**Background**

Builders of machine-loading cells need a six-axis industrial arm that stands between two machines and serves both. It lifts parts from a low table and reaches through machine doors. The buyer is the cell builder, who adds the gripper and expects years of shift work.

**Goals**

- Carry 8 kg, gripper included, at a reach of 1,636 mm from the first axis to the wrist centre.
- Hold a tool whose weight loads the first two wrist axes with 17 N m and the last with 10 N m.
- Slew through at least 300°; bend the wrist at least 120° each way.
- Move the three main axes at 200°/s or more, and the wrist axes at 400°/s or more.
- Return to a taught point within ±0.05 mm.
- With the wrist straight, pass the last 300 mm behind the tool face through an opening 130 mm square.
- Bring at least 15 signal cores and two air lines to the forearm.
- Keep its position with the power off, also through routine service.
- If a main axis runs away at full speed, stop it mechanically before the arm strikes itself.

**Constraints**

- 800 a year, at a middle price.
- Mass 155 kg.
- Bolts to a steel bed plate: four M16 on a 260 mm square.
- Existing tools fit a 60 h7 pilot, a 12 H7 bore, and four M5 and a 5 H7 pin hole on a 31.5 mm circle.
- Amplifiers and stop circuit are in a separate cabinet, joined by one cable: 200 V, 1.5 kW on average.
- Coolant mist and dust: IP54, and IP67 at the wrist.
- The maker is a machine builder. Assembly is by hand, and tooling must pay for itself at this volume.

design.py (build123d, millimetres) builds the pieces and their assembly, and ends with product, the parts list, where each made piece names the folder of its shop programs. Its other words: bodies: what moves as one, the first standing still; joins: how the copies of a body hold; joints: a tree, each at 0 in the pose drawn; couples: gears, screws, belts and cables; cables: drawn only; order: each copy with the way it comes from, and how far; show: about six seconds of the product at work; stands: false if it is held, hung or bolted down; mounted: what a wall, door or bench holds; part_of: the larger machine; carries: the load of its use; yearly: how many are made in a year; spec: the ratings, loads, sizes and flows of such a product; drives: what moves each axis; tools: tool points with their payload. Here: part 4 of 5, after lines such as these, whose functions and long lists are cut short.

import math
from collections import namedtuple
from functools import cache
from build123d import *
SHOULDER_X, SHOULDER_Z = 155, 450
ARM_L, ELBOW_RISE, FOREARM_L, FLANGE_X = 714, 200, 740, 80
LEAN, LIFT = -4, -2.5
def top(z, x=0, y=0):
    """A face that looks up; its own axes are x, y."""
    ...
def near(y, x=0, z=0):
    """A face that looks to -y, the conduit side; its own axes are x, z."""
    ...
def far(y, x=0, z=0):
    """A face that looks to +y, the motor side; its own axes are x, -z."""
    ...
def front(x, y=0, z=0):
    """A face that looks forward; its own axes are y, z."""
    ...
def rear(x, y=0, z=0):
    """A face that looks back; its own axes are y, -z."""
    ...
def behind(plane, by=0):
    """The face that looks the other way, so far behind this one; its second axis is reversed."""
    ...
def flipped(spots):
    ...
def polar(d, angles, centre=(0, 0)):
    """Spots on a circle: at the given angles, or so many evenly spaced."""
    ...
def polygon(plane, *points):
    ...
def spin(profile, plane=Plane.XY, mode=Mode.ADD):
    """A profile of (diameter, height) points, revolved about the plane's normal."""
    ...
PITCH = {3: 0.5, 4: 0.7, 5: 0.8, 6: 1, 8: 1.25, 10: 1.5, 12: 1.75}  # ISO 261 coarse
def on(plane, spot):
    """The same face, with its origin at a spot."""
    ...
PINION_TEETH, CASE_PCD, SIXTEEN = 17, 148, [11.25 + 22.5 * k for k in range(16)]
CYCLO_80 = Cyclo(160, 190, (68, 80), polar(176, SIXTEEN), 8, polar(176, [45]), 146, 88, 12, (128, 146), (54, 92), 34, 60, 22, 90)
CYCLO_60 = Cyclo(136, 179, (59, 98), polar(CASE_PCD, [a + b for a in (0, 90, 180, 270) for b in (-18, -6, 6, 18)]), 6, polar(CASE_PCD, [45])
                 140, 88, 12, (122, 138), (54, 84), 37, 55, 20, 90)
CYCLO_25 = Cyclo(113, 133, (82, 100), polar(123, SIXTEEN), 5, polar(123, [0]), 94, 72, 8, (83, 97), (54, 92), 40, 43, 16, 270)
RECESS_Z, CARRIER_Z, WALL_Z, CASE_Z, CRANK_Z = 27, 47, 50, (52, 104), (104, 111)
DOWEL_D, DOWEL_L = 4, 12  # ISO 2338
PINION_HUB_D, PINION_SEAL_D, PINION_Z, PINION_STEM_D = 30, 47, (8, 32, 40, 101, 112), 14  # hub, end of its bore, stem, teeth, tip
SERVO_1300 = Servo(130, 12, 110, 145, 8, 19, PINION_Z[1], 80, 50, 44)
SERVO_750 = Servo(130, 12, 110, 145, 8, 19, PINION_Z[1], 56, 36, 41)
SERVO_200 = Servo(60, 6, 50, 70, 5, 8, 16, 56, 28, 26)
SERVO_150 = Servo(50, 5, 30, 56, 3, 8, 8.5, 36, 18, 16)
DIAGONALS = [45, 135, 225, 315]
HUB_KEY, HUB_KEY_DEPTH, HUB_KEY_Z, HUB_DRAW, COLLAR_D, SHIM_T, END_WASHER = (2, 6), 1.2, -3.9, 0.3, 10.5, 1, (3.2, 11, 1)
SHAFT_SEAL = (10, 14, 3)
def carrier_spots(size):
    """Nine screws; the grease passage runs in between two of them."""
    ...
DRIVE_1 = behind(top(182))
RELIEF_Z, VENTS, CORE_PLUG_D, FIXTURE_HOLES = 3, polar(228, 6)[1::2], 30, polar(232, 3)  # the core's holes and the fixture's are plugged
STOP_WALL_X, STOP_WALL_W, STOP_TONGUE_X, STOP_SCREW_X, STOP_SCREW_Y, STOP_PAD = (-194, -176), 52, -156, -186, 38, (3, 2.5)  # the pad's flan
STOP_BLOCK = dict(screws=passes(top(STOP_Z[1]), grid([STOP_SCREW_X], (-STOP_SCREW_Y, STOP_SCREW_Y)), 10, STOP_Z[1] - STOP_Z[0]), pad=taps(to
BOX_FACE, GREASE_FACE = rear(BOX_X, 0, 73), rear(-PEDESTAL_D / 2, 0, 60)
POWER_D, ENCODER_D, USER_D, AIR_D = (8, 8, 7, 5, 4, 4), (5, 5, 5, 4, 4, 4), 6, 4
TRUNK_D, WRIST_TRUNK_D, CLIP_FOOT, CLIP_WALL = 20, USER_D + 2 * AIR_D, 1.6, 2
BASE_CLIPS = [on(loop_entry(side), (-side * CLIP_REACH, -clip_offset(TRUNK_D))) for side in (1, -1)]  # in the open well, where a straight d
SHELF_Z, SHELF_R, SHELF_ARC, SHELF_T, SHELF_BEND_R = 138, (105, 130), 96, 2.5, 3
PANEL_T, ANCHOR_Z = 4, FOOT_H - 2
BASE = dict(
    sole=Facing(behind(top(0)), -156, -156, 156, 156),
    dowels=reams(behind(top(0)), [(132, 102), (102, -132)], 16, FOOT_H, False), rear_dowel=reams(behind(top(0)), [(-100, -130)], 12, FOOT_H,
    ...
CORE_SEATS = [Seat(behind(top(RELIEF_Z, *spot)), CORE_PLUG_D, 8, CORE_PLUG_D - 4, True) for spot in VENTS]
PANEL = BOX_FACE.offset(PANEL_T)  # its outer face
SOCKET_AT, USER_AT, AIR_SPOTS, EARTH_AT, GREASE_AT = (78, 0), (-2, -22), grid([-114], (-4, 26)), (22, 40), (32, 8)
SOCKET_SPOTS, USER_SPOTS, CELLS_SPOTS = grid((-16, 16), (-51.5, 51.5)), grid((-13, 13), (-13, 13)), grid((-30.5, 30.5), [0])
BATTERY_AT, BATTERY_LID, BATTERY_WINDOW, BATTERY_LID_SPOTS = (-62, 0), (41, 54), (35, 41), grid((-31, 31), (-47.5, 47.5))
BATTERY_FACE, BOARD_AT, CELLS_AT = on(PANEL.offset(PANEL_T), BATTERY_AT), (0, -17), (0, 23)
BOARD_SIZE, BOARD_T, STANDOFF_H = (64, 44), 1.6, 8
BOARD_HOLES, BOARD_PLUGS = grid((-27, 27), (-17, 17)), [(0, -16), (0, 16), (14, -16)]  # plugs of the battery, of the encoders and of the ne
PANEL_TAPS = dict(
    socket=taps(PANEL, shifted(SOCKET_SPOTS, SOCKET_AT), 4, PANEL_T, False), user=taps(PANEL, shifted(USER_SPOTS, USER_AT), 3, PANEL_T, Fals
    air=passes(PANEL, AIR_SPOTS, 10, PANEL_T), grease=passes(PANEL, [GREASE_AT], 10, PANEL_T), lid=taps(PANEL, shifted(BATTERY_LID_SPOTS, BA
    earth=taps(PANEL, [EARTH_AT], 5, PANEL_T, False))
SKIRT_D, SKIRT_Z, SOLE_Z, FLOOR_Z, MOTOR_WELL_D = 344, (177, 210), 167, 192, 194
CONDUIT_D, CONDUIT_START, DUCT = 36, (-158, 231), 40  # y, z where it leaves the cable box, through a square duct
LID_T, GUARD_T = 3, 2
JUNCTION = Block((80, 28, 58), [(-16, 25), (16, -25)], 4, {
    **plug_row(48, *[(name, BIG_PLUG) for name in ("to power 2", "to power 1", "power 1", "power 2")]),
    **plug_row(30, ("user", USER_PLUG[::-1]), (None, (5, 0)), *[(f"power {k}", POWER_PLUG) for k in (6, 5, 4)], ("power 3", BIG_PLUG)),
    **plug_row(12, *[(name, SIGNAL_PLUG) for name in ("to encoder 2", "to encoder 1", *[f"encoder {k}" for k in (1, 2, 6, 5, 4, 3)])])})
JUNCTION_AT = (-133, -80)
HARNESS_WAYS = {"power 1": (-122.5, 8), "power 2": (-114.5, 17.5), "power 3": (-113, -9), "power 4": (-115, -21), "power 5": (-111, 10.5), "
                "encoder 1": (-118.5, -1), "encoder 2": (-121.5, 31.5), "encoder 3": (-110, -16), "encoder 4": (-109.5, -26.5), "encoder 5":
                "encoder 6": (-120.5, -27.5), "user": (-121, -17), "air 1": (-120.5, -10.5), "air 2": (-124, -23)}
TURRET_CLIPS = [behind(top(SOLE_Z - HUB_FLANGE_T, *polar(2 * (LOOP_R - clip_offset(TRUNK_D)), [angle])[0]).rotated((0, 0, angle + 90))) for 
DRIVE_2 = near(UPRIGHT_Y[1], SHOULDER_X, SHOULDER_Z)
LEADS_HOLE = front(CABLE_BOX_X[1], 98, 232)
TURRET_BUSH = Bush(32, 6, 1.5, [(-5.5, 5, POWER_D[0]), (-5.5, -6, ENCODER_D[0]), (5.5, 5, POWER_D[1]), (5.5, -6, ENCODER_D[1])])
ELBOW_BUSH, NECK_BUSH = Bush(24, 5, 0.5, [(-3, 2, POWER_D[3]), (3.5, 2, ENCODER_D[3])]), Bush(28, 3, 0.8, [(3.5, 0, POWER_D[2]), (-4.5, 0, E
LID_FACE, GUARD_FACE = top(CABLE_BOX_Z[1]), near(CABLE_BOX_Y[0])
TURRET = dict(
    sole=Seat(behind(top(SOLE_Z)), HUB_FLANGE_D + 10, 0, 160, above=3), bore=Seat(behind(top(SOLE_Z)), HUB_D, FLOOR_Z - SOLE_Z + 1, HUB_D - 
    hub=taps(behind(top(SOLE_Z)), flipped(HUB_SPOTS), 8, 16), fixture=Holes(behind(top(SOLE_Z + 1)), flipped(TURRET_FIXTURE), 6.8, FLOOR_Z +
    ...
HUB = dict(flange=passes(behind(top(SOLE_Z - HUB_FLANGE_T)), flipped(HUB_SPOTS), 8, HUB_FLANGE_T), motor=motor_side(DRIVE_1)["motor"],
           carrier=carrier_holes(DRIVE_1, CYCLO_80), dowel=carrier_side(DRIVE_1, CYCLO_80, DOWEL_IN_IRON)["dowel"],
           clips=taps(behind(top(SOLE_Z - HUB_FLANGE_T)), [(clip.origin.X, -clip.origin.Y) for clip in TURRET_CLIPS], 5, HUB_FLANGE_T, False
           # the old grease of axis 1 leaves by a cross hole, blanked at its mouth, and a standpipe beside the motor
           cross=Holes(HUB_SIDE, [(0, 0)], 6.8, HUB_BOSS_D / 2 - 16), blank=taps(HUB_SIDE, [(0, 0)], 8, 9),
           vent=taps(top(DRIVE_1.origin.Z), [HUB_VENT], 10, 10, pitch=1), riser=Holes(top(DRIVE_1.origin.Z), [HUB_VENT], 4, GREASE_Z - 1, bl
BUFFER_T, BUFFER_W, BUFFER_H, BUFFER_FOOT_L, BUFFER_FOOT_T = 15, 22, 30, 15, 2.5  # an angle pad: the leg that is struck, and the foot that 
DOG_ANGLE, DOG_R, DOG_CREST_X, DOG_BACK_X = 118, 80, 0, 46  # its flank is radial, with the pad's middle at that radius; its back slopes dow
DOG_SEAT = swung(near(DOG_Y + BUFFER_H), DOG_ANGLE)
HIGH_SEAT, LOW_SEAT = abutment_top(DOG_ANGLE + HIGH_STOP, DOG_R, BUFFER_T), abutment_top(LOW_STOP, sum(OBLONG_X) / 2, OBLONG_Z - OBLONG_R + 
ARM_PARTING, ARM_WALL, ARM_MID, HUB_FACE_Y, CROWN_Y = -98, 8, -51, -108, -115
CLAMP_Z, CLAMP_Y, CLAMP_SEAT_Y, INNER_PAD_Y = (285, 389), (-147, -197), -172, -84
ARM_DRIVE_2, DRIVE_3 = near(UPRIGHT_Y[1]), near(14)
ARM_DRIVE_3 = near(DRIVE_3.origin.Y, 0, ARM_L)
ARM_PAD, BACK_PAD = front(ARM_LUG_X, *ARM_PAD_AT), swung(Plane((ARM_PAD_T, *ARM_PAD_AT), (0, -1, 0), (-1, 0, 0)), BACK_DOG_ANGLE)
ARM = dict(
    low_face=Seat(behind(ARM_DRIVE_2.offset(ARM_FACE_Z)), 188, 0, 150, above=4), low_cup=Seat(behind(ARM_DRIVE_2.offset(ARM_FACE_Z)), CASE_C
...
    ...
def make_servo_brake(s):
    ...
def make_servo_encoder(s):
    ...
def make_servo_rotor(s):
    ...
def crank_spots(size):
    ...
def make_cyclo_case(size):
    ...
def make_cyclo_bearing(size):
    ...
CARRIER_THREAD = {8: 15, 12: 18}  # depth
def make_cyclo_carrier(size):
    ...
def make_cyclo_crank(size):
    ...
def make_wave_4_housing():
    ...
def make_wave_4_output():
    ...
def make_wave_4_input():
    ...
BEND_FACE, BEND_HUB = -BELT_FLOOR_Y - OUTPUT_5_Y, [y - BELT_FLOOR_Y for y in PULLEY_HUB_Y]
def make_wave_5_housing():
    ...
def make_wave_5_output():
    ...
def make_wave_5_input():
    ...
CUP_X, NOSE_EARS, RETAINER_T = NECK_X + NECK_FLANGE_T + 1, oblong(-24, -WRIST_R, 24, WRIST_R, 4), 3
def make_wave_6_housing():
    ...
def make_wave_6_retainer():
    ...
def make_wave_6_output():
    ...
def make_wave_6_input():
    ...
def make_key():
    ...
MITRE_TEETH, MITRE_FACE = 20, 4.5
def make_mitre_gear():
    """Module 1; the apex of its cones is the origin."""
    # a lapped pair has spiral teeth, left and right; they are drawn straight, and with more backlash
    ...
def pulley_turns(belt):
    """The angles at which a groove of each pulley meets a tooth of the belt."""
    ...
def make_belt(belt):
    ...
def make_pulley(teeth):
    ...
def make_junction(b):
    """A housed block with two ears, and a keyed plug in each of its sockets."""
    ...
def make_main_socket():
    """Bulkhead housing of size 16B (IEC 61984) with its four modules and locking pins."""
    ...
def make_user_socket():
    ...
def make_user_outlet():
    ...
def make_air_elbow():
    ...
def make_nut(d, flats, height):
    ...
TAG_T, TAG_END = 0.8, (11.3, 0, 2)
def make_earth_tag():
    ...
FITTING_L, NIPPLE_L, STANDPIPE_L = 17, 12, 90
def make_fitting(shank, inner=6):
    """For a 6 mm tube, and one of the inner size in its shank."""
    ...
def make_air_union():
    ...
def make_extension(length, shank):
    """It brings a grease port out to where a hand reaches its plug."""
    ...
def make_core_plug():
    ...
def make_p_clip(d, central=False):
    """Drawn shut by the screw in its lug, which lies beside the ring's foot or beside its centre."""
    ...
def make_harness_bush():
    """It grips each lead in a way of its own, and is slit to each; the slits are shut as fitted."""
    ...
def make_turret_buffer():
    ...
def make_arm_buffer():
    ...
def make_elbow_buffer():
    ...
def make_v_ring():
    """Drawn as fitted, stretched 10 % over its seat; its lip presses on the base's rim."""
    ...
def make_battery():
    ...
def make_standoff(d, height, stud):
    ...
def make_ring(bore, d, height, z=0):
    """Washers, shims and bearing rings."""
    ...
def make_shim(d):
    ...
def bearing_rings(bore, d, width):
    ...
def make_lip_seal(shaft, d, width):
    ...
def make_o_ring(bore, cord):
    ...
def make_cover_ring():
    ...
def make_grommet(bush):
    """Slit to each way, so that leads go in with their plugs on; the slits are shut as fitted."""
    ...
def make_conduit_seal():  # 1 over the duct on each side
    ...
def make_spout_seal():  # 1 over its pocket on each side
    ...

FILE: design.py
def make_dowel():
    with BuildPart() as dowel:
        spin([(0, 0), (DOWEL_D - 0.8, 0), (DOWEL_D, 0.4), (DOWEL_D, DOWEL_L - 0.4), (DOWEL_D - 0.8, DOWEL_L), (0, DOWEL_L)])
    return dowel.part


HEADS = {3: (5.5, 2.5), 4: (7, 3), 5: (8.5, 4), 6: (10, 5), 8: (13, 6), 10: (16, 8), 12: (18, 10)}  # ISO 4762: head, key
WASHERS = {4: (8, 0.8), 5: (10, 1), 6: (12, 1.6), 8: (16, 1.6)}  # ISO 10673: diameter, thickness
LOW_HEADS = {12: (18, 8, 7)}  # head, key, height
BUTTONS = {3: (5.7, 2), 4: (7.6, 2.5), 5: (9.5, 3)}  # ISO 7380

def screw_shape(d, length, head, key):
    """head: its profile from the shank up; key: the hexagon socket across flats."""
    tip, height = min(0.12 * d, 0.6), head[-1][1] if head else 0
    with BuildPart() as screw:
        spin([(0, -length), (d - 2 * tip, -length), (d, tip - length), (d, 0), *head, (0, height)])
        extrude(polygon(top(height), *polar(key / math.cos(math.pi / 6), 6)), 0.55 * (height or length), dir=(0, 0, -1), mode=Mode.SUBTRACT)
    return screw.part


@cache
def cap_screw(d, length):
    head, key = HEADS[d]
    return screw_shape(d, length, [(head, 0), (head, 0.9 * d), (0.9 * head, d)], key)


@cache
def washer_screw(d, length):
    """With a captive washer, for loaded joints on aluminium: it bears with 175 MPa at most."""
    (head, key), (washer, t) = HEADS[d], WASHERS[d]
    return screw_shape(d, length - t, [(washer, 0), (washer, t), (head, t), (head, t + 0.9 * d), (0.9 * head, t + d)], key)


@cache
def low_screw(d, length):
    """DIN 7984."""
    head, key, height = LOW_HEADS[d]
    return screw_shape(d, length, [(head, 0), (head, height - 1), (head - 2, height)], key)


@cache
def button_screw(d, length):
    head, key = BUTTONS[d]
    return screw_shape(d, length, [(head, 0), (head, 0.1 * d), (0.8 * head, 0.38 * d), (0.47 * head, 0.55 * d)], key)


@cache
def set_screw(d, length):
    return screw_shape(d, length, [], d / 2)


def make_anchor_screw():
    # with its spring washer; drawn as far as the bed plate, into which it goes
    return screw_shape(16, ANCHOR_Z + 3, [(27, 0), (27, 3.5), (24, 3.5), (24, 18), (21.5, 19.5)], 14)


def make_grease_plug():
    return screw_shape(10, 8, [(14, 0), (14, 2.5), (13, 3)], 5)


ON_BASE = Location()
ON_ARM = Pos(SHOULDER_X, 0, SHOULDER_Z) * Rot(0, LEAN, 0)
ON_ELBOW = ON_ARM * Pos(0, 0, ARM_L) * Rot(0, -LIFT, 0)
ON_ROLL = ON_ELBOW * Pos(0, 0, ELBOW_RISE)
ON_TUBE, ON_WRIST = ON_ROLL * Pos(TUBE_X, 0, 0), ON_ROLL * Pos(FOREARM_L, 0, 0)
TURNED_OVER = Rot(180, 0, 0)


def at(link, plane, spot=(0, 0), turn=0, up=0):
    return link * plane.location * Pos(*spot, up) * Rot(0, 0, turn)


def over(link, holes, up=0):
    """The places of the screws of a set of holes; up: the thickness of what they hold."""
    return [at(link, holes.plane, spot, up=up) for spot in holes.spots]


def point(place, *p):
    return list((place * Pos(*p)).position)


def way(place, *v):
    return list((place * Pos(*v)).position - place.position)


MAIN = [at(ON_BASE, DRIVE_1), at(ON_BASE, DRIVE_2), at(ON_ELBOW, DRIVE_3)]  # the frames of drives 1 to 3
CASES = [MAIN[0], at(ON_ARM, ARM_DRIVE_2), at(ON_ARM, ARM_DRIVE_3)]
SIZES = [CYCLO_80, CYCLO_60, CYCLO_25]
MOTOR_4 = at(ON_ELBOW, behind(MOTOR_4_FACE))
MOTOR_5, MOTOR_6 = at(ON_WRIST, MOTOR_5_FACE), at(ON_WRIST, MOTOR_6_FACE)
STATORS = [MAIN[0] * Rot(0, 0, 90), MAIN[1], MAIN[2] * Rot(0, 0, -90), MOTOR_4 * Rot(0, 0, 90), MOTOR_5, MOTOR_6]  # turned so that the plugs face their leads
CRANKS = [[frame * Pos(*spot) * Rot(0, 0, a + 180 + (180 + a * PINION_TEETH) / size.teeth) for spot, a in zip(crank_spots(size), (0, 180))] for frame, size in zip(MAIN, SIZES)]
MAIN_BEARINGS = [[frame * Pos(0, 0, z) for z in size.bearing_z] for frame, size in zip(MAIN, SIZES)]
WAVE_4_AT, WAVE_5_AT, WAVE_6_AT = at(ON_ROLL, front(WAVE_SEAT_X)), at(ON_WRIST, near(-BELT_FLOOR_Y)), at(ON_WRIST, front(0))
ALONG_ROLL, ALONG_LAY, ALONG_PIVOT = at(ON_ROLL, front(0)), at(ON_ROLL, front(0, LAY_Y)), at(ON_WRIST, far(0))
HALF_TOOTH, BEVEL_TURN = 180 / MITRE_TEETH, pulley_turns(BELT_6)[1]
MITRES = [at(ON_ROLL, near(LAY_Y, MOTOR_4_X)), at(ON_ROLL, front(MOTOR_4_X, LAY_Y), turn=HALF_TOOTH), ALONG_PIVOT * Rot(0, 0, BEVEL_TURN), at(ON_WRIST, front(0), turn=HALF_TOOTH - BEVEL_TURN)]
BELTS = [motor * Pos(0, 0, BELT_Y - BELT_FLOOR_Y) for motor in (MOTOR_5, MOTOR_6)]
PULLEYS = [place * Pos(x, 0) * Rot(0, 0, turn) for place, belt in zip(BELTS, (BELT_5, BELT_6)) for x, turn in zip((0, centres(belt)), pulley_turns(belt))]
UNDER_PULLEYS = [place * Pos(0, 0, BELT_FLOOR_Y - BELT_Y) for place in PULLEYS]  # their shafts, each with its key toward the keyway
HUB_BODIES = ("rotor 4", "layshaft", "bevel shaft", "input 6", "rotor 5", "input 5", "rotor 6", "bevel shaft")
HUB_FACES = [*[place * Pos(0, 0, MITRE_FRONT) * TURNED_OVER for place in MITRES], *[place * Pos(0, 0, PULLEY_HUB_Y[1] - BELT_Y) for place in PULLEYS]]
CLAMPS = [ON_ARM * Pos(ARM_MID, 0, z) for z in CLAMP_Z]
COVERS = [ON_WRIST, ON_WRIST * TURNED_OVER]
INSIDE_PANEL = behind(PANEL, PANEL_T)
INSIDE_LID = behind(BATTERY_FACE, PANEL_T)
BOARD = at(ON_BASE, INSIDE_LID, flipped([BOARD_AT])[0], up=STANDOFF_H)
CELLS = at(ON_BASE, INSIDE_LID, flipped([CELLS_AT])[0])
EARTHS = [*over(ON_BASE, BASE["earth"]), at(ON_BASE, INSIDE_PANEL, flipped([EARTH_AT])[0])]
AIR_ELBOWS = [at(ON_WRIST, behind(top(PORT_ROOF_Z)), spot, turn) for spot, turn in zip(flipped(AIR_PORTS), (180, -135))]
CONDUIT_SEAL = at(ON_BASE, front(-50, *CONDUIT_START))
TURRET_JUNCTION = at(ON_BASE, top(FLOOR_Z + 4), JUNCTION_AT)
BRANCHES = [at(ON_ELBOW, BRANCH_FACE), at(ON_TUBE, behind(HATCH), (HATCH_BLOCK_X, 0), -90)]
AIR_UNIONS = [at(BRANCHES[1], near(0), spot) for spot in UNIONS]
CLIPS, ARM_BUFFERS = [*[at(ON_BASE, clip) for clip in BASE_CLIPS], at(ON_ELBOW, ELBOW_CLIP), at(ON_TUBE, TUBE_CLIP)], [at(ON_ARM, ARM_PAD), at(ON_ARM, BACK_PAD)]
ELBOW_BUFFERS = [at(ON_ARM, behind(LOW_SEAT.offset(BUFFER_FOOT_T)), (0, BUFFER_T), -90), at(ON_ELBOW, DOG_SEAT, (DOG_R, 0), 90)]  # of the lower and the upper stop
FORK_BACK, ELBOW_GROMMET = at(ON_WRIST, rear(FORK_X - 3)), over(ON_ELBOW, ELBOW["motor_4_leads"])[0]
NECK_GROMMET = at(ON_ELBOW, far(NECK_COVER_Y, *NECK_WINDOW), NECK_LEADS, up=COVER_T)
GREASE_UNION, GREASE_INLET, STANDPIPE = (over(ON_BASE, holes)[0] for holes in (BASE["grease"], PANEL_TAPS["grease"], HUB["vent"]))
LAY_BEARINGS = [ALONG_LAY * Pos(0, 0, x) for x in LAY_BEARING_X]
BEVEL_BEARINGS = [ALONG_PIVOT * Pos(0, 0, y) for y in BEVEL_BEARING_Y]
DOWELS = [place for link, holes in (
    (ON_BASE, BASE["dowel"]), (ON_BASE, HUB["dowel"]), (ON_BASE, TURRET["carrier_dowel"]), (ON_ARM, ARM["low_dowel"]), (ON_ARM, ARM["high_dowel"]), (ON_ELBOW, ELBOW["carrier_dowel"]),
    (ON_ELBOW, ELBOW["case_dowel"]), (ON_ROLL, ROLL["dowel"]), (ON_WRIST, FORK["dowel"])) for place in over(link, holes, -7)]
DOWELS += over(ON_WRIST, WRIST["dowel"], -OUTPUT_5_WEB)
ports = lambda link, features, *keys: [over(link, features[key])[0] for key in keys]
PLUGS = [GREASE_INLET * Pos(0, 0, NIPPLE_L), *ports(ON_BASE, TURRET, "grease"), *ports(ON_ARM, ARM, "low_grease", "high_grease"), *ports(ON_ELBOW, ELBOW, "grease"),
         *ports(ON_ELBOW, GEAR_CASE, "grease", "outlet"), *ports(ON_WRIST, WRIST, "grease", "outlet"), STANDPIPE * Pos(0, 0, STANDPIPE_L)]

# each set of screws: the body that it belongs to, thread, length and places. Cap screws are of class 12.9. All go in with thread locker,
# which also seals the threads that go through a wall; the locker is not drawn
Screws = namedtuple("Screws", "body d length places kind", defaults=("Screw",))
SCREWS = {
    "case 1": Screws("base", 8, 30, [MAIN[0] * Pos(*spot, CYCLO_80.flange_z[0]) * TURNED_OVER for spot in CYCLO_80.spots]),
    "stop": Screws("base", 10, 35, over(ON_BASE, STOP_BLOCK["screws"])),
    "turret buffer": Screws("base", 5, 10, over(ON_BASE, STOP_BLOCK["pad"], STOP_PAD[1]), "Button screw"),
    "base blanks": Screws("base", 8, 6, over(ON_BASE, BASE["fixture"]), "Set screw"),
    "base clips": Screws("base", 5, 10, [clip * Pos(0, 0, CLIP_FOOT) for clip in CLIPS[:2]]),
    "shelf": Screws("base", 5, 10, over(ON_BASE, BASE["shelf"], SHELF_T)),
    "panel": Screws("base", 5, 10, over(ON_BASE, BASE["panel"], PANEL_T)),
    "base earth": Screws("base", 5, 8, [EARTHS[0] * Pos(0, 0, TAG_T)]),
    "panel earth": Screws("base", 5, 10, over(ON_BASE, PANEL_TAPS["earth"])),
    "main socket": Screws("base", 4, 8, over(ON_BASE, PANEL_TAPS["socket"], 4)),
    "user socket": Screws("base", 3, 6, over(ON_BASE, PANEL_TAPS["user"], 3)),
    "battery lid": Screws("base", 4, 8, over(ON_BASE, PANEL_TAPS["lid"], PANEL_T)),
    "board": Screws("base", 3, 6, [BOARD * Pos(*spot, BOARD_T) for spot in BOARD_HOLES]),
    "battery": Screws("base", 3, 6, [CELLS * Pos(*spot, 3) for spot in CELLS_SPOTS]),
    "hub": Screws("turret", 8, 25, over(ON_BASE, HUB["flange"])),
    "turret clips": Screws("turret", 5, 10, over(ON_BASE, HUB["clips"], CLIP_FOOT)),
    "cross hole": Screws("turret", 8, 6, over(ON_BASE, HUB["blank"]), "Set screw"),
    "turret blanks": Screws("turret", 8, 6, over(ON_BASE, TURRET["blanks"]), "Set screw"),
    **{f"{side} lifting": Screws("turret", 12, 16, over(ON_BASE, TURRET[side + "_lifting"]), "Low screw") for side in ("near", "far")},
    "carrier 1": Screws("turret", 12, 35, over(ON_BASE, HUB["carrier"])),
    "carrier 2": Screws("turret", 12, 35, over(ON_BASE, TURRET["carrier"])),
    "carrier 3": Screws("elbow", 8, 35, over(ON_ELBOW, ELBOW["carrier"]), "Washer screw"),
    "motor 1": Screws("turret", 8, 25, over(ON_BASE, HUB["motor"], SERVO_1300.flange)),
    "motor 2": Screws("turret", 8, 25, over(ON_BASE, TURRET["motor_motor"], SERVO_1300.flange)),
    "motor 3": Screws("elbow", 8, 25, over(ON_ELBOW, ELBOW["motor_motor"], SERVO_750.flange)),
    **{f"pinion {k}": Screws(f"rotor {k}", 6, 90, [frame * Pos(0, 0, PINION_Z[4])]) for k, frame in enumerate(MAIN, 1)},
    "lid": Screws("turret", 5, 10, over(ON_BASE, TURRET["lid"], LID_T)),
    "guard": Screws("turret", 5, 10, over(ON_BASE, TURRET["guard"], GUARD_T)),
    "turret block": Screws("turret", 4, 8, over(ON_BASE, TURRET["junction"], 3)),
    "arm buffer": Screws("arm", 5, 14, over(ON_ARM, ARM["buffer"], 4)),
    "back buffer": Screws("arm", 5, 14, over(ON_ARM, ARM["back_buffer"], 4)),
    "low buffer": Screws("arm", 5, 10, over(ON_ARM, ARM["low_buffer"], BUFFER_FOOT_T), "Button screw"),
    "high buffer": Screws("elbow", 5, 10, over(ON_ELBOW, ELBOW["high_buffer"], BUFFER_FOOT_T), "Button screw"),
    "case 2": Screws("arm", 6, 35, over(ON_ARM, ARM["low_case"]), "Washer screw"),
    "case 3": Screws("arm", 5, 30, over(ON_ARM, ARM["high_case"], CYCLO_25.flange_z[1] - CYCLO_25.flange_z[0])),
    "clamps": Screws("arm", 6, 35, [place for clamp in CLAMPS for place in over(clamp, CLAMP["screws"])]),
    "neck cover": Screws("elbow", 4, 8, over(ON_ELBOW, ELBOW["neck_cover"], COVER_T)),
    "elbow cover": Screws("elbow", 5, 18, over(ON_ELBOW, SIDE_COVER["screws"])),
    "saddle": Screws("elbow", 4, 45, over(ON_ELBOW, SIDE_COVER["saddle_screws"])),
    "elbow block": Screws("elbow", 3, 10, over(ON_ELBOW, ELBOW["block"], 3)),
    "elbow clip": Screws("elbow", 5, 10, [CLIPS[2] * Pos(0, 0, CLIP_FOOT)]),
    "gear case": Screws("elbow", 5, 25, over(ON_ELBOW, GEAR_CASE["screws"])),
    "motor 4": Screws("elbow", 5, 14, over(ON_ELBOW, GEAR_CASE["motor_screws"], SERVO_200.flange)),
    "case 4": Screws("elbow", 4, 16, over(ON_ELBOW, ELBOW["wave_case"], WAVE_4["flange_t"])),
    "roll gear": Screws("input 4", 3, 12, over(ALONG_ROLL, WHEEL_HOLES)),
    "output 4": Screws("forearm", 4, 16, over(ON_ROLL, ROLL["output"])),
    "sleeve": Screws("forearm", 3, 8, over(ALONG_ROLL, SLEEVE_HOLES)),
    "tube": Screws("forearm", 6, 25, over(ON_TUBE, TUBE["screws"]), "Washer screw"),
    "fork": Screws("forearm", 5, 25, [place * TURNED_OVER for place in over(ON_TUBE, TUBE["fork_screws"], -TUBE_WEB_T)], "Washer screw"),
    "trunk clamp": Screws("forearm", 5, 10, [CLIPS[3] * Pos(0, 0, CLIP_FOOT)]),
    "hatch": Screws("forearm", 4, 8, over(ON_TUBE, TUBE["hatch"], COVER_T), "Button screw"),
    "hatch block": Screws("forearm", 3, 6, [BRANCHES[1] * Pos(*spot, 3) for spot in HATCH_BLOCK.spots]),
    "user cover": Screws("forearm", 3, 6, over(ON_WRIST, FORK["user_screws"], GUARD_T), "Button screw"),
    "air outlets": Screws("forearm", 5, 5, over(ON_WRIST, FORK["air"]), "Set screw"),
    "case 5": Screws("forearm", 3, 12, over(ON_WRIST, FORK_SIDES[0]["unit"], PLATE_T + RING_SUNK)),
    "pivot": Screws("forearm", 3, 8, over(ALONG_PIVOT, PIVOT_HOLES)),
    **{f"motor {k}": Screws("forearm", 3, 8, [motor * Pos(*spot, PLATE_T) for spot in polar(SERVO_150.pcd, DIAGONALS)], "Button screw") for k, motor in ((5, MOTOR_5), (6, MOTOR_6))},
    **{f"plate {k}": Screws("forearm", 4, 8, over(ON_WRIST, side["plate"], PLATE_T)) for k, side in enumerate(FORK_SIDES, 5)},
    **{f"cover {k}": Screws("forearm", 3, 12, over(cover, FORK_COVER["screws"])) for k, cover in enumerate(COVERS, 5)},
    **{f"blanks {k}": Screws("forearm", 4, 4, over(cover, FORK_COVER["mounts"], -1), "Set screw") for k, cover in enumerate(COVERS, 5)},
    "output 5": Screws("wrist", 4, 12, over(ON_WRIST, WRIST["output"]), "Washer screw"),
    "case 6": Screws("wrist", 3, 12, over(ON_WRIST, WRIST["neck"])),
    "retainer": Screws("wrist", 3, 8, [WAVE_6_AT * Pos(*spot, NOSE_X + RETAINER_T) for spot in NOSE_SPOTS]),
    "flange": Screws("flange", 3, 12, over(ON_WRIST, FLANGE["screws"])),
    **{f"hub {k}": Screws(body, 3, 8, [place * Pos(0, 0, END_WASHER[2])], "Button screw") for k, (body, place) in enumerate(zip(HUB_BODIES, HUB_FACES), 1)}}


def each(shape, places):
    return [place * shape for place in places]


def screws(d, length, kind="Screw"):
    shape = {"Screw": cap_screw, "Washer screw": washer_screw, "Low screw": low_screw, "Button screw": button_screw, "Set screw": set_screw}[kind](d, length)
    return each(shape, [place for s in SCREWS.values() if (s.d, s.length, s.kind) == (d, length, kind) for place in s.places])


if __name__ == "__main__":
    rings_6000, rings_688, rings_6805 = bearing_rings(*LAY_BEARING), bearing_rings(*BEVEL_BEARING), bearing_rings(*PIVOT_BEARING)
    assembly = Compound(children=[
        ON_BASE * make_base(),  # Base-1
        at(ON_BASE, BOX_FACE) * make_connector_plate(),  # Connector plate-1
        at(ON_BASE, on(PANEL, BATTERY_AT)) * make_battery_lid(),  # Battery lid-1
        ON_BASE * make_stop_block(),  # Stop block-1
        ON_BASE * make_turret(),  # Turret-1
        ON_BASE * make_turret_hub(),  # Turret hub-1
        at(ON_BASE, LID_FACE) * make_cable_box_lid(),  # Cable box lid-1
        at(ON_BASE, GUARD_FACE) * make_side_guard(),  # Side guard-1
        ON_ARM * make_lower_arm(),  # Lower arm-1
        *each(make_conduit_clamp(), CLAMPS),  # Conduit clamp
        ON_ELBOW * make_elbow_housing(),  # Elbow housing-1
        ON_ELBOW * make_elbow_cover(),  # Elbow cover-1
        at(ON_ELBOW, SPOUT_FACE) * make_conduit_saddle(),  # Conduit saddle-1
        at(ON_ELBOW, far(NECK_COVER_Y, *NECK_WINDOW)) * make_neck_cover(),  # Neck cover-1
        ON_ELBOW * make_gear_case(),  # Gear case-1
        ALONG_LAY * Rot(0, 0, HALF_TOOTH) * make_layshaft(),  # Layshaft-1
        LAY_BEARINGS[0] * Pos(0, 0, LAY_BEARING[2]) * make_layshaft_spacer(),  # Layshaft spacer-1
        LAY_BEARINGS[0] * Pos(0, 0, LAY_BEARING[2]) * make_layshaft_guard(),  # Layshaft guard-1

        ALONG_ROLL * make_roll_gear(),  # Roll gear-1
        ON_ROLL * make_roll_flange(),  # Roll flange-1
        ALONG_ROLL * make_cable_sleeve(),  # Cable sleeve-1
        ON_TUBE * make_forearm_tube(),  # Forearm tube-1
        at(ON_TUBE, HATCH) * make_hatch_cover(),  # Hatch cover-1
        ON_WRIST * make_fork(),  # Fork-1
        *each(make_fork_cover(), COVERS),  # Fork cover
        at(ON_WRIST, USER_FACE) * make_user_cover(),  # User cover-1
        *each(make_motor_plate(), (MOTOR_5, MOTOR_6)),  # Motor plate
        ALONG_PIVOT * make_wrist_pivot(),  # Wrist pivot-1
        MITRES[2] * make_bevel_shaft(),  # Bevel shaft-1
        ON_WRIST * make_wrist_body(),  # Wrist body-1
        ON_WRIST * make_tool_flange(),  # Tool flange-1
        *each(make_input_pinion(), MAIN),  # Input pinion
        BOARD * make_battery_board(),  # Battery board-1
        ON_BASE * make_harness_shelf(),  # Harness shelf-1
        *each(make_servo_stator(SERVO_1300), STATORS[:2]),  # Main motor stator
        *each(make_servo_brake(SERVO_1300), STATORS[:2]),  # Main motor brake
        *each(make_servo_encoder(SERVO_1300), STATORS[:2]),  # Main motor encoder
        *each(make_servo_rotor(SERVO_1300), MAIN[:2]),  # Main motor rotor
        STATORS[2] * make_servo_stator(SERVO_750),  # Elbow motor stator-1
        STATORS[2] * make_servo_brake(SERVO_750),  # Elbow motor brake-1
        STATORS[2] * make_servo_encoder(SERVO_750),  # Elbow motor encoder-1
        MAIN[2] * make_servo_rotor(SERVO_750),  # Elbow motor rotor-1
        STATORS[3] * make_servo_stator(SERVO_200),  # Roll motor stator-1
        STATORS[3] * make_servo_brake(SERVO_200),  # Roll motor brake-1
        STATORS[3] * make_servo_encoder(SERVO_200),  # Roll motor encoder-1
        MOTOR_4 * make_servo_rotor(SERVO_200),  # Roll motor rotor-1
        *each(make_servo_stator(SERVO_150), STATORS[4:]),  # Wrist motor stator
        *each(make_servo_brake(SERVO_150), STATORS[4:]),  # Wrist motor brake
        *each(make_servo_encoder(SERVO_150), STATORS[4:]),  # Wrist motor encoder
        *each(make_servo_rotor(SERVO_150), UNDER_PULLEYS[::2]),  # Wrist motor rotor
        CASES[0] * make_cyclo_case(CYCLO_80),  # Base reducer case-1
        MAIN[0] * make_cyclo_carrier(CYCLO_80),  # Base reducer carrier-1
        *each(make_cyclo_bearing(CYCLO_80), MAIN_BEARINGS[0]),  # Base reducer bearing
        *each(make_cyclo_crank(CYCLO_80), CRANKS[0]),  # Base reducer crank
        CASES[1] * make_cyclo_case(CYCLO_60),  # Shoulder reducer case-1
        MAIN[1] * make_cyclo_carrier(CYCLO_60),  # Shoulder reducer carrier-1
        *each(make_cyclo_bearing(CYCLO_60), MAIN_BEARINGS[1]),  # Shoulder reducer bearing
        *each(make_cyclo_crank(CYCLO_60), CRANKS[1]),  # Shoulder reducer crank
        CASES[2] * make_cyclo_case(CYCLO_25),  # Elbow reducer case-1
        MAIN[2] * make_cyclo_carrier(CYCLO_25),  # Elbow reducer carrier-1
        *each(make_cyclo_bearing(CYCLO_25), MAIN_BEARINGS[2]),  # Elbow reducer bearing
        *each(make_cyclo_crank(CYCLO_25), CRANKS[2]),  # Elbow reducer crank
        WAVE_4_AT * make_wave_4_housing(),  # Roll reducer housing-1
        WAVE_4_AT * make_wave_4_output(),  # Roll reducer output-1
        WAVE_4_AT * make_wave_4_input(),  # Roll reducer input-1
        WAVE_5_AT * make_wave_5_housing(),  # Bend reducer housing-1
        WAVE_5_AT * make_wave_5_output(),  # Bend reducer output-1
        UNDER_PULLEYS[1] * make_wave_5_input(),  # Bend reducer input-1
        WAVE_6_AT * make_wave_6_housing(),  # Flange reducer housing-1
        WAVE_6_AT * make_wave_6_retainer(),  # Flange reducer retainer-1
        WAVE_6_AT * make_wave_6_output(),  # Flange reducer output-1
        MITRES[3] * make_wave_6_input(),  # Flange reducer input-1
        *each(make_mitre_gear(), MITRES),  # Mitre gear
        BELTS[0] * make_belt(BELT_5),  # Bend belt-1
        BELTS[1] * make_belt(BELT_6),  # Flange belt-1
        PULLEYS[0] * make_pulley(BELT_5[0]),  # Pulley 32-1
        PULLEYS[2] * make_pulley(BELT_6[0]),  # Pulley 36-1
        *each(make_pulley(FLANGED), PULLEYS[1::2]),  # Pulley 30
        *each(make_key(), HUB_FACES),  # Key
        *each(make_ring(*END_WASHER), HUB_FACES),  # End washer
        *each(make_shim(COLLAR_D), [MITRES[0], *MITRES[2:]]),  # Shim
        MITRES[1] * make_shim(LAY_SHIM_D),  # Layshaft shim-1
        LAY_BEARINGS[0] * make_ring(22, 25.6, LAY_ROOM, -LAY_ROOM),  # Wave washer-1
        *each(rings_6000[0], LAY_BEARINGS),  # Layshaft bearing inner
        *each(rings_6000[1], LAY_BEARINGS),  # Layshaft bearing outer
        *each(rings_688[0], BEVEL_BEARINGS),  # Bevel bearing inner
        *each(rings_688[1], BEVEL_BEARINGS),  # Bevel bearing outer
        ALONG_PIVOT * Pos(0, 0, PIVOT_Y) * rings_6805[0],  # Pivot bearing inner-1
        ALONG_PIVOT * Pos(0, 0, PIVOT_Y) * rings_6805[1],  # Pivot bearing outer-1
        *each(make_lip_seal(PINION_HUB_D, PINION_SEAL_D, 7), [frame * Pos(0, 0, RECESS_Z + 1) for frame in MAIN]),  # Pinion seal
        at(ON_ROLL, rear(BARREL_X[1] - 1)) * make_lip_seal(*ROLL_SEAL),  # Roll seal-1
        *each(make_lip_seal(SLEEVE_D, 37, 5), (at(ON_ROLL, front(BULKHEAD_X[0] + 0.5)), at(ON_WRIST, near(WRIST_Y[1] - 0.3)))),  # Small seal
        *each(make_lip_seal(*SHAFT_SEAL), (MOTOR_4 * Pos(0, 0, PLATE_T - SHAFT_SEAL[2]), at(ON_WRIST, near(PIVOT_LAND[1] - 3)))),  # Shaft seal
        ON_BASE * make_v_ring(),  # V-ring-1
        *each(make_o_ring(SERVO_1300.pilot - 2.7, 1.5), [frame * Pos(0, 0, 2.5) for frame in MAIN]),  # Motor O-ring
        *each(make_o_ring(46, 2), [frame * Pos(0, 0, CARRIER_Z + 0.8) for frame in MAIN]),  # Carrier O-ring
        CASES[0] * Pos(0, 0, CYCLO_80.flange_z[1] + 2) * make_o_ring(CYCLO_80.body - 2.7, 1.5),  # Base O-ring-1
        CASES[1] * Pos(0, 0, CYCLO_60.flange_z[1] + 2) * make_o_ring(CYCLO_60.body - 2.7, 1.5),  # Main O-ring-1
        CASES[2] * Pos(0, 0, CYCLO_25.flange_z[1] + 2) * make_o_ring(CYCLO_25.body - 2.7, 1.5),  # Elbow O-ring-1
        *each(make_cover_ring(), COVERS),  # Cover O-ring
        *each(make_dowel(), DOWELS),  # Dowel
        *each(make_grease_plug(), PLUGS),  # Grease plug
        GREASE_UNION * make_fitting(8),  # Grease union-1
        GREASE_INLET * make_extension(NIPPLE_L, 12),  # Grease inlet-1
        STANDPIPE * make_extension(STANDPIPE_L, 8),  # Grease standpipe-1
        *each(make_core_plug(), [at(ON_BASE, seat.plane) for seat in CORE_SEATS]),  # Core plug
        ON_BASE * make_turret_buffer(),  # Turret buffer-1
        *each(make_arm_buffer(), ARM_BUFFERS),  # Arm buffer
        *each(make_elbow_buffer(), ELBOW_BUFFERS),  # Elbow buffer
        at(ON_BASE, PANEL, SOCKET_AT) * make_main_socket(),  # Main socket-1
        at(ON_BASE, PANEL, USER_AT) * make_user_socket(),  # User socket-1
        *each(make_fitting(12, AIR_D), over(ON_BASE, PANEL_TAPS["air"])),  # Air inlet
        *each(make_nut(10, 16, 5), [at(ON_BASE, INSIDE_PANEL, spot) for spot in flipped([*AIR_SPOTS, GREASE_AT])]),  # Air inlet nut
        *each(make_air_union(), AIR_UNIONS),  # Air union
        *each(make_air_elbow(), AIR_ELBOWS),  # Air elbow
        *each(make_earth_tag(), EARTHS),  # Earth terminal
        EARTHS[1] * Pos(0, 0, TAG_T) * make_nut(5, 8, 4.7),  # Earth nut-1
        CONDUIT_SEAL * make_conduit_seal(),  # Conduit seal-1
        at(ON_ELBOW, SPOUT, up=SPOUT_SEAL_AT) * make_spout_seal(),  # Spout seal-1
        at(ON_WRIST, USER_FACE) * make_user_outlet(),  # User outlet-1
        CELLS * make_battery(),  # Battery-1
        *each(make_standoff(3, STANDOFF_H, PANEL_T), [BOARD * Pos(*spot, -STANDOFF_H) for spot in BOARD_HOLES]),  # Standoff
        TURRET_JUNCTION * make_junction(JUNCTION),  # Turret plug block-1
        BRANCHES[0] * make_junction(BRANCH),  # Plug block-1
        BRANCHES[1] * make_junction(HATCH_BLOCK),  # Hatch plug block-1
        *each(make_p_clip(TRUNK_D), CLIPS[:2]),  # Base clip
        *each(make_p_clip(TRUNK_D, True), [at(ON_BASE, clip) for clip in TURRET_CLIPS]),  # Turret clip
        CLIPS[2] * make_p_clip(WRIST_TRUNK_D),  # Elbow clip-1
        CLIPS[3] * make_p_clip(WRIST_TRUNK_D),  # Trunk clamp-1
        ON_BASE * make_harness_bush(),  # Harness bush-1
        FORK_BACK * make_grommet(FORK_BUSH),  # Fork grommet-1
        at(ON_BASE, LEADS_HOLE) * make_grommet(TURRET_BUSH),  # Turret grommet-1
        ELBOW_GROMMET * make_grommet(ELBOW_BUSH),  # Elbow grommet-1
        NECK_GROMMET * make_grommet(NECK_BUSH),  # Neck grommet-1
        *each(make_ring(16.1, 34, 3), over(ON_BASE, BASE["anchors"])),  # Anchor washer
        *each(make_anchor_screw(), over(ON_BASE, BASE["anchors"], 3)),  # Anchor screw
        *screws(3, 6),  # Screw M3x6
        *screws(3, 8),  # Screw M3x8
        *screws(3, 10),  # Screw M3x10
        *screws(3, 12),  # Screw M3x12
        *screws(4, 8),  # Screw M4x8
        *screws(4, 16),  # Screw M4x16
        *screws(4, 45),  # Screw M4x45
        *screws(5, 8),  # Screw M5x8
        *screws(5, 10),  # Screw M5x10
        *screws(5, 14),  # Screw M5x14
        *screws(5, 18),  # Screw M5x18
        *screws(5, 25),  # Screw M5x25
        *screws(5, 30),  # Screw M5x30
        *screws(6, 35),  # Screw M6x35
        *screws(6, 90),  # Screw M6x90
        *screws(8, 25),  # Screw M8x25
        *screws(8, 30),  # Screw M8x30
        *screws(10, 35),  # Screw M10x35
        *screws(12, 35),  # Screw M12x35
        *screws(12, 16, "Low screw"),  # Low screw M12x16
        *screws(4, 12, "Washer screw"),  # Washer screw M4x12
        *screws(5, 25, "Washer screw"),  # Washer screw M5x25
        *screws(6, 25, "Washer screw"),  # Washer screw M6x25
        *screws(6, 35, "Washer screw"),  # Washer screw M6x35
        *screws(8, 35, "Washer screw"),  # Washer screw M8x35
        *screws(3, 6, "Button screw"),  # Button screw M3x6
        *screws(3, 8, "Button screw"),  # Button screw M3x8
        *screws(4, 8, "Button screw"),  # Button screw M4x8
        *screws(5, 10, "Button screw"),  # Button screw M5x10
        *screws(4, 4, "Set screw"),  # Set screw M4x4
        *screws(5, 5, "Set screw"),  # Set screw M5x5
        *screws(8, 6, "Set screw"),  # Set screw M8x6
    ])


# ================================================================ product
BLUE, BLACK = "#0f5cd0 paint", "black paint"
# the A356 castings are heat-treated to T6 before they are machined; their routes leave that step out
IRON, ALLOY, SHEET, GEAR_STEEL = "cast iron", "aluminium A356", "steel DC01", "case-hardening steel 16MnCr5"
MADE = {
    "Base": (ALLOY, BLUE), "Turret": ("ductile iron", BLUE), "Turret hub": (IRON, BLUE), "Roll flange": ("ductile iron", BLUE),
    **dict.fromkeys(("Lower arm", "Conduit clamp", "Elbow housing", "Elbow cover", "Gear case", "Forearm tube", "Fork", "Fork cover", "Wrist body"), (ALLOY, BLUE)),
    "Connector plate": ("mild steel S235", BLUE), **dict.fromkeys(("Cable box lid", "Side guard", "Neck cover", "Hatch cover", "User cover"), (SHEET, BLUE)),
    "Conduit saddle": ("mild steel S235", "zinc steel"), "Motor plate": (SHEET, "zinc steel"),
    **dict.fromkeys(("Input pinion", "Layshaft", "Roll gear"), (GEAR_STEEL, "bright steel")),
    "Layshaft spacer": ("free-cutting steel 11SMnPb30", "bright steel"), "Bevel shaft": ("steel C45", "bright steel"), "Wrist pivot": ("steel C45", "bright steel"),
    "Tool flange": ("steel C45", "nickel"), "Cable sleeve": ("acetal (POM)", "white plastic"), "Battery board": ("FR4", "green plastic"),
    "Layshaft guard": ("aluminium 6061-T6", "aluminium"), "Stop block": ("alloy steel 42CrMo4", BLUE), "Battery lid": ("mild steel S235", BLUE),
    "Harness shelf": ("stainless steel 304", "stainless steel")}
ANCHOR = "socket screw M16, class 12.9, with captive spring washer and hardened washer 34 x 3"
STANDARDS = {"Screw": "ISO4762", "Button screw": "ISO7380", "Set screw": "ISO4026"}
SCREW_FINISH = {
    **dict.fromkeys([("Screw", *size) for size in ((4, 8), (4, 45), (5, 10), (5, 18), (5, 25), (5, 30), (6, 35), (10, 35))], BLUE), ("Screw", 3, 12): "zinc steel",
    **dict.fromkeys([("Low screw", 12, 16), ("Washer screw", 6, 25), ("Washer screw", 6, 35), ("Button screw", 3, 6), ("Button screw", 4, 8), ("Button screw", 5, 10)], BLUE)}


def tapped(d, z0, z1, spots=((0, 0),), male=False, pitch=None):
    return [{"male": male, "d": d, "pitch": pitch or PITCH[d], "from": [u, v, z0], "to": [u, v, z1]} for u, v in spots]


def end_tapped(face, way=1):
    """The thread of an end screw, under a hub's face."""
    return tapped(3, face - way * HUB_DRAW, face - way * (HUB_DRAW + 8))


def bought(name, material, finish, grams, threads=None):
    return {"bought": name, "material": material, "finish": finish, "grams": grams, **({"threads": threads} if threads else {})}


def servo(title, s, rating, grams):
    name = f"AC servo motor 200 V {rating}, with 24 V spring brake and absolute encoder"
    return {
        f"{title} motor stator": bought(name, "steel", BLACK, grams[0], s is SERVO_150 and tapped(s.screw, 0, -s.flange - 2, polar(s.pcd, DIAGONALS))),
        f"{title} motor brake": bought(name, "steel", BLACK, grams[1]), f"{title} motor encoder": bought(name, "PBT-GF30", "black plastic", grams[2]),
        f"{title} motor rotor": bought(name, "steel", "bright steel", grams[3], tapped(6, s.shaft_l, s.shaft_l - 16) if s.square > 100 else end_tapped(s.shaft_l))}


def cycloidal(title, size, rating, grams):
    name = f"cycloidal reducer, {rating}, with its main bearings and lip seal"
    return {
        f"{title} reducer case": bought(name, "alloy steel", BLUE, grams[0], size is CYCLO_60 and tapped(size.screw, size.flange_z[1], size.flange_z[1] - 15, size.spots)),
        f"{title} reducer carrier": bought(name, "alloy steel", "grey steel", grams[1], tapped(size.bolt, CARRIER_Z, CARRIER_Z + CARRIER_THREAD[size.bolt], carrier_spots(size))),
        f"{title} reducer bearing": bought(name, "bearing steel", "bright steel", grams[2]), f"{title} reducer crank": bought(name, "alloy steel", "bright steel", grams[3])}


def strain_wave(title, rating, grams, output, drive, housing=None, finish="grey steel"):
    name = f"strain wave reducer, {rating}, on a sealed crossed roller bearing"
    return {f"{title} reducer housing": bought(name, "alloy steel", finish, grams[0], housing), f"{title} reducer output": bought(name, "bearing steel", "bright steel", grams[1], output),
            f"{title} reducer input": bought(name, "alloy steel", "bright steel", grams[2], drive),
            **({f"{title} reducer retainer": bought(name, "alloy steel", finish, grams[3])} if grams[3:] else {})}


def screw_piece(s):
    finish = SCREW_FINISH.get((s.kind, s.d, s.length), "blackened steel")
    if s.kind in STANDARDS:
        return {"bought": f"{STANDARDS[s.kind]} M{s.d}x{s.length}", "finish": finish}
    if s.kind == "Low screw":
        return bought(f"low head socket screw DIN 7984 M{s.d}x{s.length}", "alloy steel", finish, 23, tapped(s.d, 0, -s.length, male=True))
    return bought(f"socket screw M{s.d}x{s.length}, class 12.9, with captive hardened washer (ISO 10644)", "alloy steel", finish, round(0.0062 * s.d ** 2 * (s.length + 3 * s.d), 1),
                  tapped(s.d, 0, WASHERS[s.d][1] - s.length, male=True))


def rubber(name, grams, material="rubber NBR"):
    return bought(name, material, "black rubber", grams)


# Motors and reducers are of catalogue classes, in the short housings that their makers build to a robot maker's order
PIECES = {
    **{name: {"folder": name.lower().replace(" ", "_"), "material": material, "finish": finish} for name, (material, finish) in MADE.items()},
    **servo("Main", SERVO_1300, "1.3 kW, 6.2 N m rated, 18.6 N m peak, 5200 rpm top", (4100, 1500, 400, 1200)),
    **servo("Elbow", SERVO_750, "750 W, 2.4 N m rated, 7.2 N m peak, 4500 rpm", (2700, 1100, 380, 820)),
    **servo("Roll", SERVO_200, "200 W, 0.64 N m rated, 1.9 N m peak, 7000 rpm", (700, 380, 90, 230)),
    **servo("Wrist", SERVO_150, "150 W, 0.48 N m rated, 1.4 N m peak, 7000 rpm", (340, 170, 40, 110)),
    **cycloidal("Base", CYCLO_80, "size 80, 120 to 1, 784 N m rated, 1960 N m peak, 2150 N m of tilt allowed", (3300, 5000, 290, 260)),
    **cycloidal("Shoulder", CYCLO_60, "size 60, 120 to 1, 600 N m rated, 1500 N m peak", (3500, 4450, 250, 220)),
    **cycloidal("Elbow", CYCLO_25, "size 25, 101 to 1, 245 N m rated, 612 N m peak", (1400, 1850, 135, 140)),
    **strain_wave("Roll", "hollow unit 25, 30 to 1, 27 N m rated, 50 N m peak, bore 29, roller circle 108 for 500 N m of tilt", (1640, 950, 200),
                  tapped(4, WAVE_4["output_z"], WAVE_4["output_z"] - 8, WAVE_4_OUTPUT), tapped(3, WAVE_4["input_z"], WAVE_4["input_z"] + 5, WAVE_4_INPUT)),
    **strain_wave("Bend", "flat unit 20, 80 to 1, 24 N m rated, 51 N m peak, oil-filled, 10000 rpm in", (225, 120, 60), tapped(4, BEND_FACE, BEND_FACE + 8.5, OUTPUT_5_SPOTS),
                  end_tapped(BEND_HUB[1])),
    **strain_wave("Flange", "cup unit 17, 50 to 1, 21 N m rated, 44 N m peak, oil-filled, 10000 rpm in", (560, 135, 75, 45), tapped(3, OUTPUT_6_X, OUTPUT_6_X - 7, FLANGE_SPOTS),
                  end_tapped(MITRE_FRONT, -1), tapped(3, NECK_X, NECK_X + NECK_FLANGE_T, NECK_SPOTS) + tapped(3, NOSE_X, NOSE_X - 7, NOSE_SPOTS), BLUE),
    "Mitre gear": bought("spiral mitre gear module 1, 20 teeth, bore 8 with keyway, case-hardened and lapped in pairs, 2.1 N m rated", GEAR_STEEL, "blackened steel", 14),
    **{name: {**rubber(f"timing belt GT3, 3 mm pitch, {BELT_W} wide, endless, {belt[2] * BELT_PITCH} long, {belt[2]} teeth", belt[2] * 0.04, "rubber"), "flexible": True}
       for name, belt in (("Bend belt", BELT_5), ("Flange belt", BELT_6))},
    **{f"Pulley {n}": bought(f"timing pulley GT3, 3 mm pitch, {n} teeth, {BELT_W} mm belt, bore 8 with keyway" + ", flanged" * (n == FLANGED), "aluminium 6061", "aluminium", n * n / 75)
       for n in (FLANGED, BELT_5[0], BELT_6[0])},
    "Key": bought("parallel key DIN 6885 A 2x2x6", "steel C45", "bright steel", 0.2), "End washer": bought("shaft end washer 3.2 x 11 x 1, hardened", "steel", "blackened steel", 0.7),
    "Shim": bought("shim ring 8 x 10.5, picked from 0.8 to 1.2 in steps of 0.02", "steel", "bright steel", 0.3),
    "Layshaft shim": bought(f"shim ring DIN 988, 8 x {LAY_SHIM_D}, picked from 0.8 to 1.2 in steps of 0.02", "steel", "bright steel", 0.8),
    "Wave washer": bought("wave spring washer for a 26 mm bearing, 60 N at 1 mm", "spring steel", "blackened steel", 0.6),
    **{f"{name} bearing {ring}": {"bought": f"BEARING {size}"} for name, size in (("Layshaft", 6000), ("Bevel", 688), ("Pivot", 6805)) for ring in ("inner", "outer")},
    "Pinion seal": rubber("rotary shaft seal 30 x 47 x 7, type A, FKM", 16, "rubber FKM"), "Roll seal": rubber("rotary shaft seal 120 x 140 x 12, type A, NBR", 90),
    "Small seal": rubber("rotary shaft seal 25 x 37 x 5, type A, NBR", 6), "Shaft seal": rubber("rotary shaft seal 10 x 14 x 3, FKM", 0.5, "rubber FKM"),
    "V-ring": rubber("V-ring axial shaft seal 275 L, for shafts of 265 to 290, free bore 247, NBR", 28), "Carrier O-ring": {"bought": "ORING 46x2"},
    **{f"{title} O-ring": {"bought": f"ORING {d - 2.7:g}x1.5"} for title, d in (("Base", CYCLO_80.body), ("Main", CYCLO_60.body), ("Elbow", CYCLO_25.body), ("Motor", SERVO_1300.pilot))},
    "Dowel": {"bought": f"ISO2338 {DOWEL_D}x{DOWEL_L}"},
    "Anchor screw": {**bought(ANCHOR, "alloy steel", "blackened steel", 90), "hosted": True}, "Anchor washer": bought(ANCHOR, "steel", "zinc steel", 17),

    "Grease plug": bought("screw plug DIN908 M10x1, steel, hexagon socket 5, with captive sealing ring", "mild steel S235", BLUE, 7.3, tapped(10, -0.5, -8, male=True, pitch=1)),
    "Grease union": bought("straight compression union M10x1 for 6 mm tube", "brass", "nickel", 17, tapped(10, 0, -8, male=True, pitch=1)),
    **{name: bought(f"{kind} M10x1, male and female, {length} long", "steel", "zinc steel", grams, tapped(10, 0, -shank, male=True, pitch=1) + tapped(10, length, length - 10, pitch=1))
       for name, kind, length, shank, grams in (("Grease inlet", "bulkhead adapter for 6 mm tube", NIPPLE_L, 12, 14), ("Grease standpipe", "extension nipple", STANDPIPE_L, 8, 90))},
    "Core plug": bought(f"cup plug DIN 443, {CORE_PLUG_D} mm", "steel", "zinc steel", 9),
    "Turret buffer": bought("urethane stop pad, saddle form, 3 thick", "TPU", BLUE, 4), "Arm buffer": bought("urethane stop pad 15 x 43 x 10", "TPU", BLUE, 7),
    "Elbow buffer": bought(f"urethane stop pad, angle form, {BUFFER_W} x {BUFFER_H} x {BUFFER_T}, 50 Shore D", "TPU", BLUE, 12),
    "Main socket": bought("keyed heavy-duty connector, bulkhead size 16B, 250 V, modules of 3 + 3 x 40 A, 12 x 20 A and 36 x 4 A, and earth, IP65", "aluminium A380", "grey paint", 310),
    "User socket": bought("keyed circular connector, 17 poles and earth, 3 A, IP67", "aluminium 6061", "black paint", 35),
    "User outlet": bought("keyed circular connector, front mounting M16x1.5, 17 poles and earth, 3 A, IP67", "brass", "nickel", 20, tapped(16, -4, -11, male=True, pitch=1.5)),
    "Air elbow": bought("miniature swivel elbow M5 with a barb for 4 mm tube, 10 bar", "brass", "nickel", 3, tapped(5, 0, -4, male=True)),
    "Air inlet nut": {"bought": "ISO4035 M10x1"}, "Earth nut": {"bought": "ISO4032 M5"}, "Earth terminal": bought("crimp ring terminal M5, 1.5-2.5 mm2", "copper", "tin", 0.8),
    "Conduit seal": rubber("split cable entry insert 42 x 42 x 20, bore 36", 16), "Spout seal": rubber("split cable entry insert 44 x 44 x 20, bore 36", 20),
    "Harness bush": rubber(f"slit cable entry insert 24 x 80, {len(HARNESS_WAYS)} ways of {AIR_D} to {POWER_D[0]}", 26),
    "Turret clip": bought(f"cable clamp with central lug, steel with rubber lining, for {TRUNK_D} mm, hole M5", "steel", "zinc steel", TRUNK_D / 2),
    **{name: bought(f"P-clip, steel with rubber lining, for {d} mm, hole M5", "steel", "zinc steel", d / 2)
       for name, d in (("Base clip", TRUNK_D), ("Elbow clip", WRIST_TRUNK_D), ("Trunk clamp", WRIST_TRUNK_D))},
    "Air inlet": bought(f"bulkhead push-in union M10x1, for 6 mm tube outside and {AIR_D} mm inside, 10 bar", "brass", "nickel", 18, tapped(10, 0, -12, male=True, pitch=1)),
    "Air union": bought(f"straight push-in union for {AIR_D} mm tube, 10 bar", "PBT-GF30", "white plastic", 2),
    "Cover O-ring": rubber(f"O-ring 212 x {CORD_D}, NBR 50 Shore A", 1.5),
    "Battery": bought("lithium thionyl chloride battery pack 3.6 V 5 Ah, with fuse and keyed plug", "ABS", "black plastic", 45),
    "Standoff": bought("male-female hexagon standoff M3 x 8 + 3, brass", "brass", "brass", 1.6, tapped(3, 0, -PANEL_T, male=True) + tapped(3, STANDOFF_H, STANDOFF_H - 6)),
    "Turret plug block": bought("block of keyed plug pairs, 400 V: three of 6 x 30 A, three of 6 x 9 A, six for encoders, one of 18 x 3 A", "PBT-GF30 V0", "white plastic", 185),
    "Plug block": bought("block of keyed plug pairs, 400 V: one of 6 x 30 A, three of 6 x 9 A, four for encoders, one of 18 x 3 A", "PBT-GF30 V0", "white plastic", 95),
    "Hatch plug block": bought("block of keyed plug pairs, 400 V: two of 6 x 9 A, two for encoders, one of 18 x 3 A, and seats for two air unions", "PBT-GF30 V0", "white plastic", 60),
    **{f"{title} grommet": rubber(f"slit rubber cable grommet for a {bush.hole} mm hole, {len(bush.ways)} ways", grams)
       for title, bush, grams in (("Turret", TURRET_BUSH, 10), ("Elbow", ELBOW_BUSH, 5.5), ("Neck", NECK_BUSH, 6), ("Fork", FORK_BUSH, 7.5))},
    **{f"{s.kind} M{s.d}x{s.length}": screw_piece(s) for s in SCREWS.values()}}


def copies(name, *numbers):
    return [f"{name}-{k}" for k in numbers or [1]]


def ones(*names):
    return [name + "-1" for name in names]


def screw_names(key):
    """The copies of a set of screws."""
    this, sets = SCREWS[key], list(SCREWS.items())
    first = 1 + sum(len(s.places) for _, s in sets[:list(SCREWS).index(key)] if (s.d, s.length, s.kind) == (this.d, this.length, this.kind))
    return copies(f"{this.kind} M{this.d}x{this.length}", *range(first, first + len(this.places)))


MOTORS = [("Main", 1), ("Main", 2), ("Elbow", 1), ("Roll", 1), ("Wrist", 1), ("Wrist", 2)]
HOUSINGS = [[f"{title} motor {part}-{k}" for part in ("stator", "brake", "encoder")] for title, k in MOTORS]
ROTORS = [f"{title} motor rotor-{k}" for title, k in MOTORS]
REDUCERS = ("Base reducer", "Shoulder reducer", "Elbow reducer")
RING_GEARS = [f"{title} case-1" for title in REDUCERS]
CARRIERS = [[f"{title} carrier-1", *copies(f"{title} bearing", 1, 2)] for title in REDUCERS]
CRANK_PAIRS = [copies(f"{title} crank", 1, 2) for title in REDUCERS]
BODIES = {
    "base": ["Base-1"],
    "turret": [*ones("Turret", "Turret hub", "Cable box lid", "Side guard", "Turret plug block", "Turret grommet", "Conduit seal", "V-ring", "Harness bush", "Grease standpipe"),
               *HOUSINGS[0], *HOUSINGS[1], *CARRIERS[0], *CARRIERS[1], *copies("Pinion seal", 1, 2), *copies("Carrier O-ring", 1, 2), *copies("Motor O-ring", 1, 2),
               *copies("Dowel", 2, 3), *copies("Grease plug", 2, 10), *copies("Turret clip", 1, 2)],
    "arm": [*ones("Lower arm", "Elbow O-ring", "Main O-ring", "Elbow buffer"), *RING_GEARS[1:], *copies("Conduit clamp", 1, 2), *copies("Dowel", 4, 5),
            *copies("Arm buffer", 1, 2), *copies("Grease plug", 3, 4)],
    "elbow": [*ones("Elbow housing", "Elbow cover", "Conduit saddle", "Spout seal", "Neck cover", "Gear case", "Layshaft guard", "Wave washer", "Roll reducer housing", "Roll seal",
                    "Small seal", "Shaft seal", "Plug block", "Elbow clip", "Elbow grommet", "Neck grommet"), *HOUSINGS[2], *HOUSINGS[3], *CARRIERS[2],
              *copies("Layshaft bearing outer", 1, 2), "Pinion seal-3", "Carrier O-ring-3", "Motor O-ring-3", "Elbow buffer-2", *copies("Dowel", 6, 7), *copies("Grease plug", 5, 6, 7)],
    "forearm": [*ones("Roll flange", "Roll reducer output", "Cable sleeve", "Forearm tube", "Hatch cover", "Hatch plug block", "Fork", "Fork grommet", "Trunk clamp", "User cover",
                      "User outlet", "Wrist pivot", "Pivot bearing inner", "Bend reducer housing", "Bend belt", "Flange belt"), *HOUSINGS[4], *HOUSINGS[5], *copies("Fork cover", 1, 2),
                *copies("Motor plate", 1, 2), *copies("Bevel bearing outer", 1, 2), *copies("Dowel", 8, 9), *copies("Air elbow", 1, 2), *copies("Air union", 1, 2), "Shaft seal-2",
                *copies("Cover O-ring", 1, 2)],
    "wrist": [*ones("Wrist body", "Bend reducer output", "Flange reducer housing", "Flange reducer retainer", "Pivot bearing outer"), "Small seal-2", "Dowel-10",
              *copies("Grease plug", 8, 9)],
    "flange": ones("Tool flange", "Flange reducer output"),
    **{f"rotor {k}": [ROTORS[k - 1], f"Input pinion-{k}"] for k in (1, 2, 3)},
    **{f"crank {k}{side}": [crank] for k, pair in enumerate(CRANK_PAIRS, 1) for side, crank in zip("ab", pair)},
    "rotor 4": [ROTORS[3], "Mitre gear-1"], "layshaft": [*ones("Layshaft", "Layshaft spacer"), "Mitre gear-2", *copies("Layshaft bearing inner", 1, 2)],
    "input 4": ones("Roll reducer input", "Roll gear"),
    "rotor 5": [ROTORS[4], "Pulley 32-1"], "input 5": ones("Bend reducer input", "Pulley 30"),
    "rotor 6": [ROTORS[5], "Pulley 36-1"], "bevel shaft": ["Bevel shaft-1", "Mitre gear-3", "Pulley 30-2", *copies("Bevel bearing inner", 1, 2)],
    "input 6": ["Flange reducer input-1", "Mitre gear-4"]}
SHIMS = ["Shim-1", "Layshaft shim-1", "Shim-2", "Shim-3"]  # behind each mitre gear
for k, body in enumerate(HUB_BODIES, 1):
    BODIES[body] += [f"Key-{k}", f"End washer-{k}", *SHIMS[k - 1:k]]
for key, screw_set in SCREWS.items():
    BODIES[screw_set.body] += screw_names(key)


def hinge(name, parent, child, place, travel=None):
    """A hinge about the z axis of a place."""
    return {"name": name, "type": "hinge", "on": parent, "moves": child, "at": point(place, 0, 0, 0), "axis": way(place, 0, 0, 1), **({"range": travel} if travel else {})}


def idler(body, parent, place):
    return hinge(body, parent, body, place)


CARRYING = ("turret", "turret", "elbow")
JOINTS = [
    hinge("axis 1", "base", "turret", at(ON_BASE, top(HUB_SEAT - 28)), [-170, 170]),
    hinge("axis 2", "turret", "arm", at(ON_ARM, far(-66)), [-90 - LEAN, 155 - LEAN]),
    hinge("axis 3", "arm", "elbow", at(ON_ELBOW, near(-64)), [-85 - LIFT, 150 - LIFT]),
    hinge("axis 4", "elbow", "forearm", WAVE_4_AT, [-200, 200]),
    hinge("axis 5", "forearm", "wrist", at(ON_WRIST, near(0)), [-135, 135]),
    hinge("axis 6", "wrist", "flange", WAVE_6_AT * Pos(0, 0, NOSE_X), [-360, 360]),
    *[idler(f"rotor {k}", body, frame) for k, (body, frame) in enumerate(zip(CARRYING, MAIN), 1)],
    *[idler(f"crank {k}{side}", body, place * Pos(0, 0, CASE_Z[1])) for k, (body, pair) in enumerate(zip(CARRYING, CRANKS), 1) for side, place in zip("ab", pair)],
    idler("input 4", "elbow", WAVE_4_AT), idler("layshaft", "elbow", LAY_BEARINGS[0]), idler("rotor 4", "elbow", MITRES[0]),
    idler("input 5", "forearm", WAVE_5_AT), idler("rotor 5", "forearm", MOTOR_5),
    idler("input 6", "wrist", WAVE_6_AT * Pos(0, 0, NECK_X)), idler("rotor 6", "forearm", MOTOR_6),
    idler("bevel shaft", "wrist", BEVEL_BEARINGS[0])]
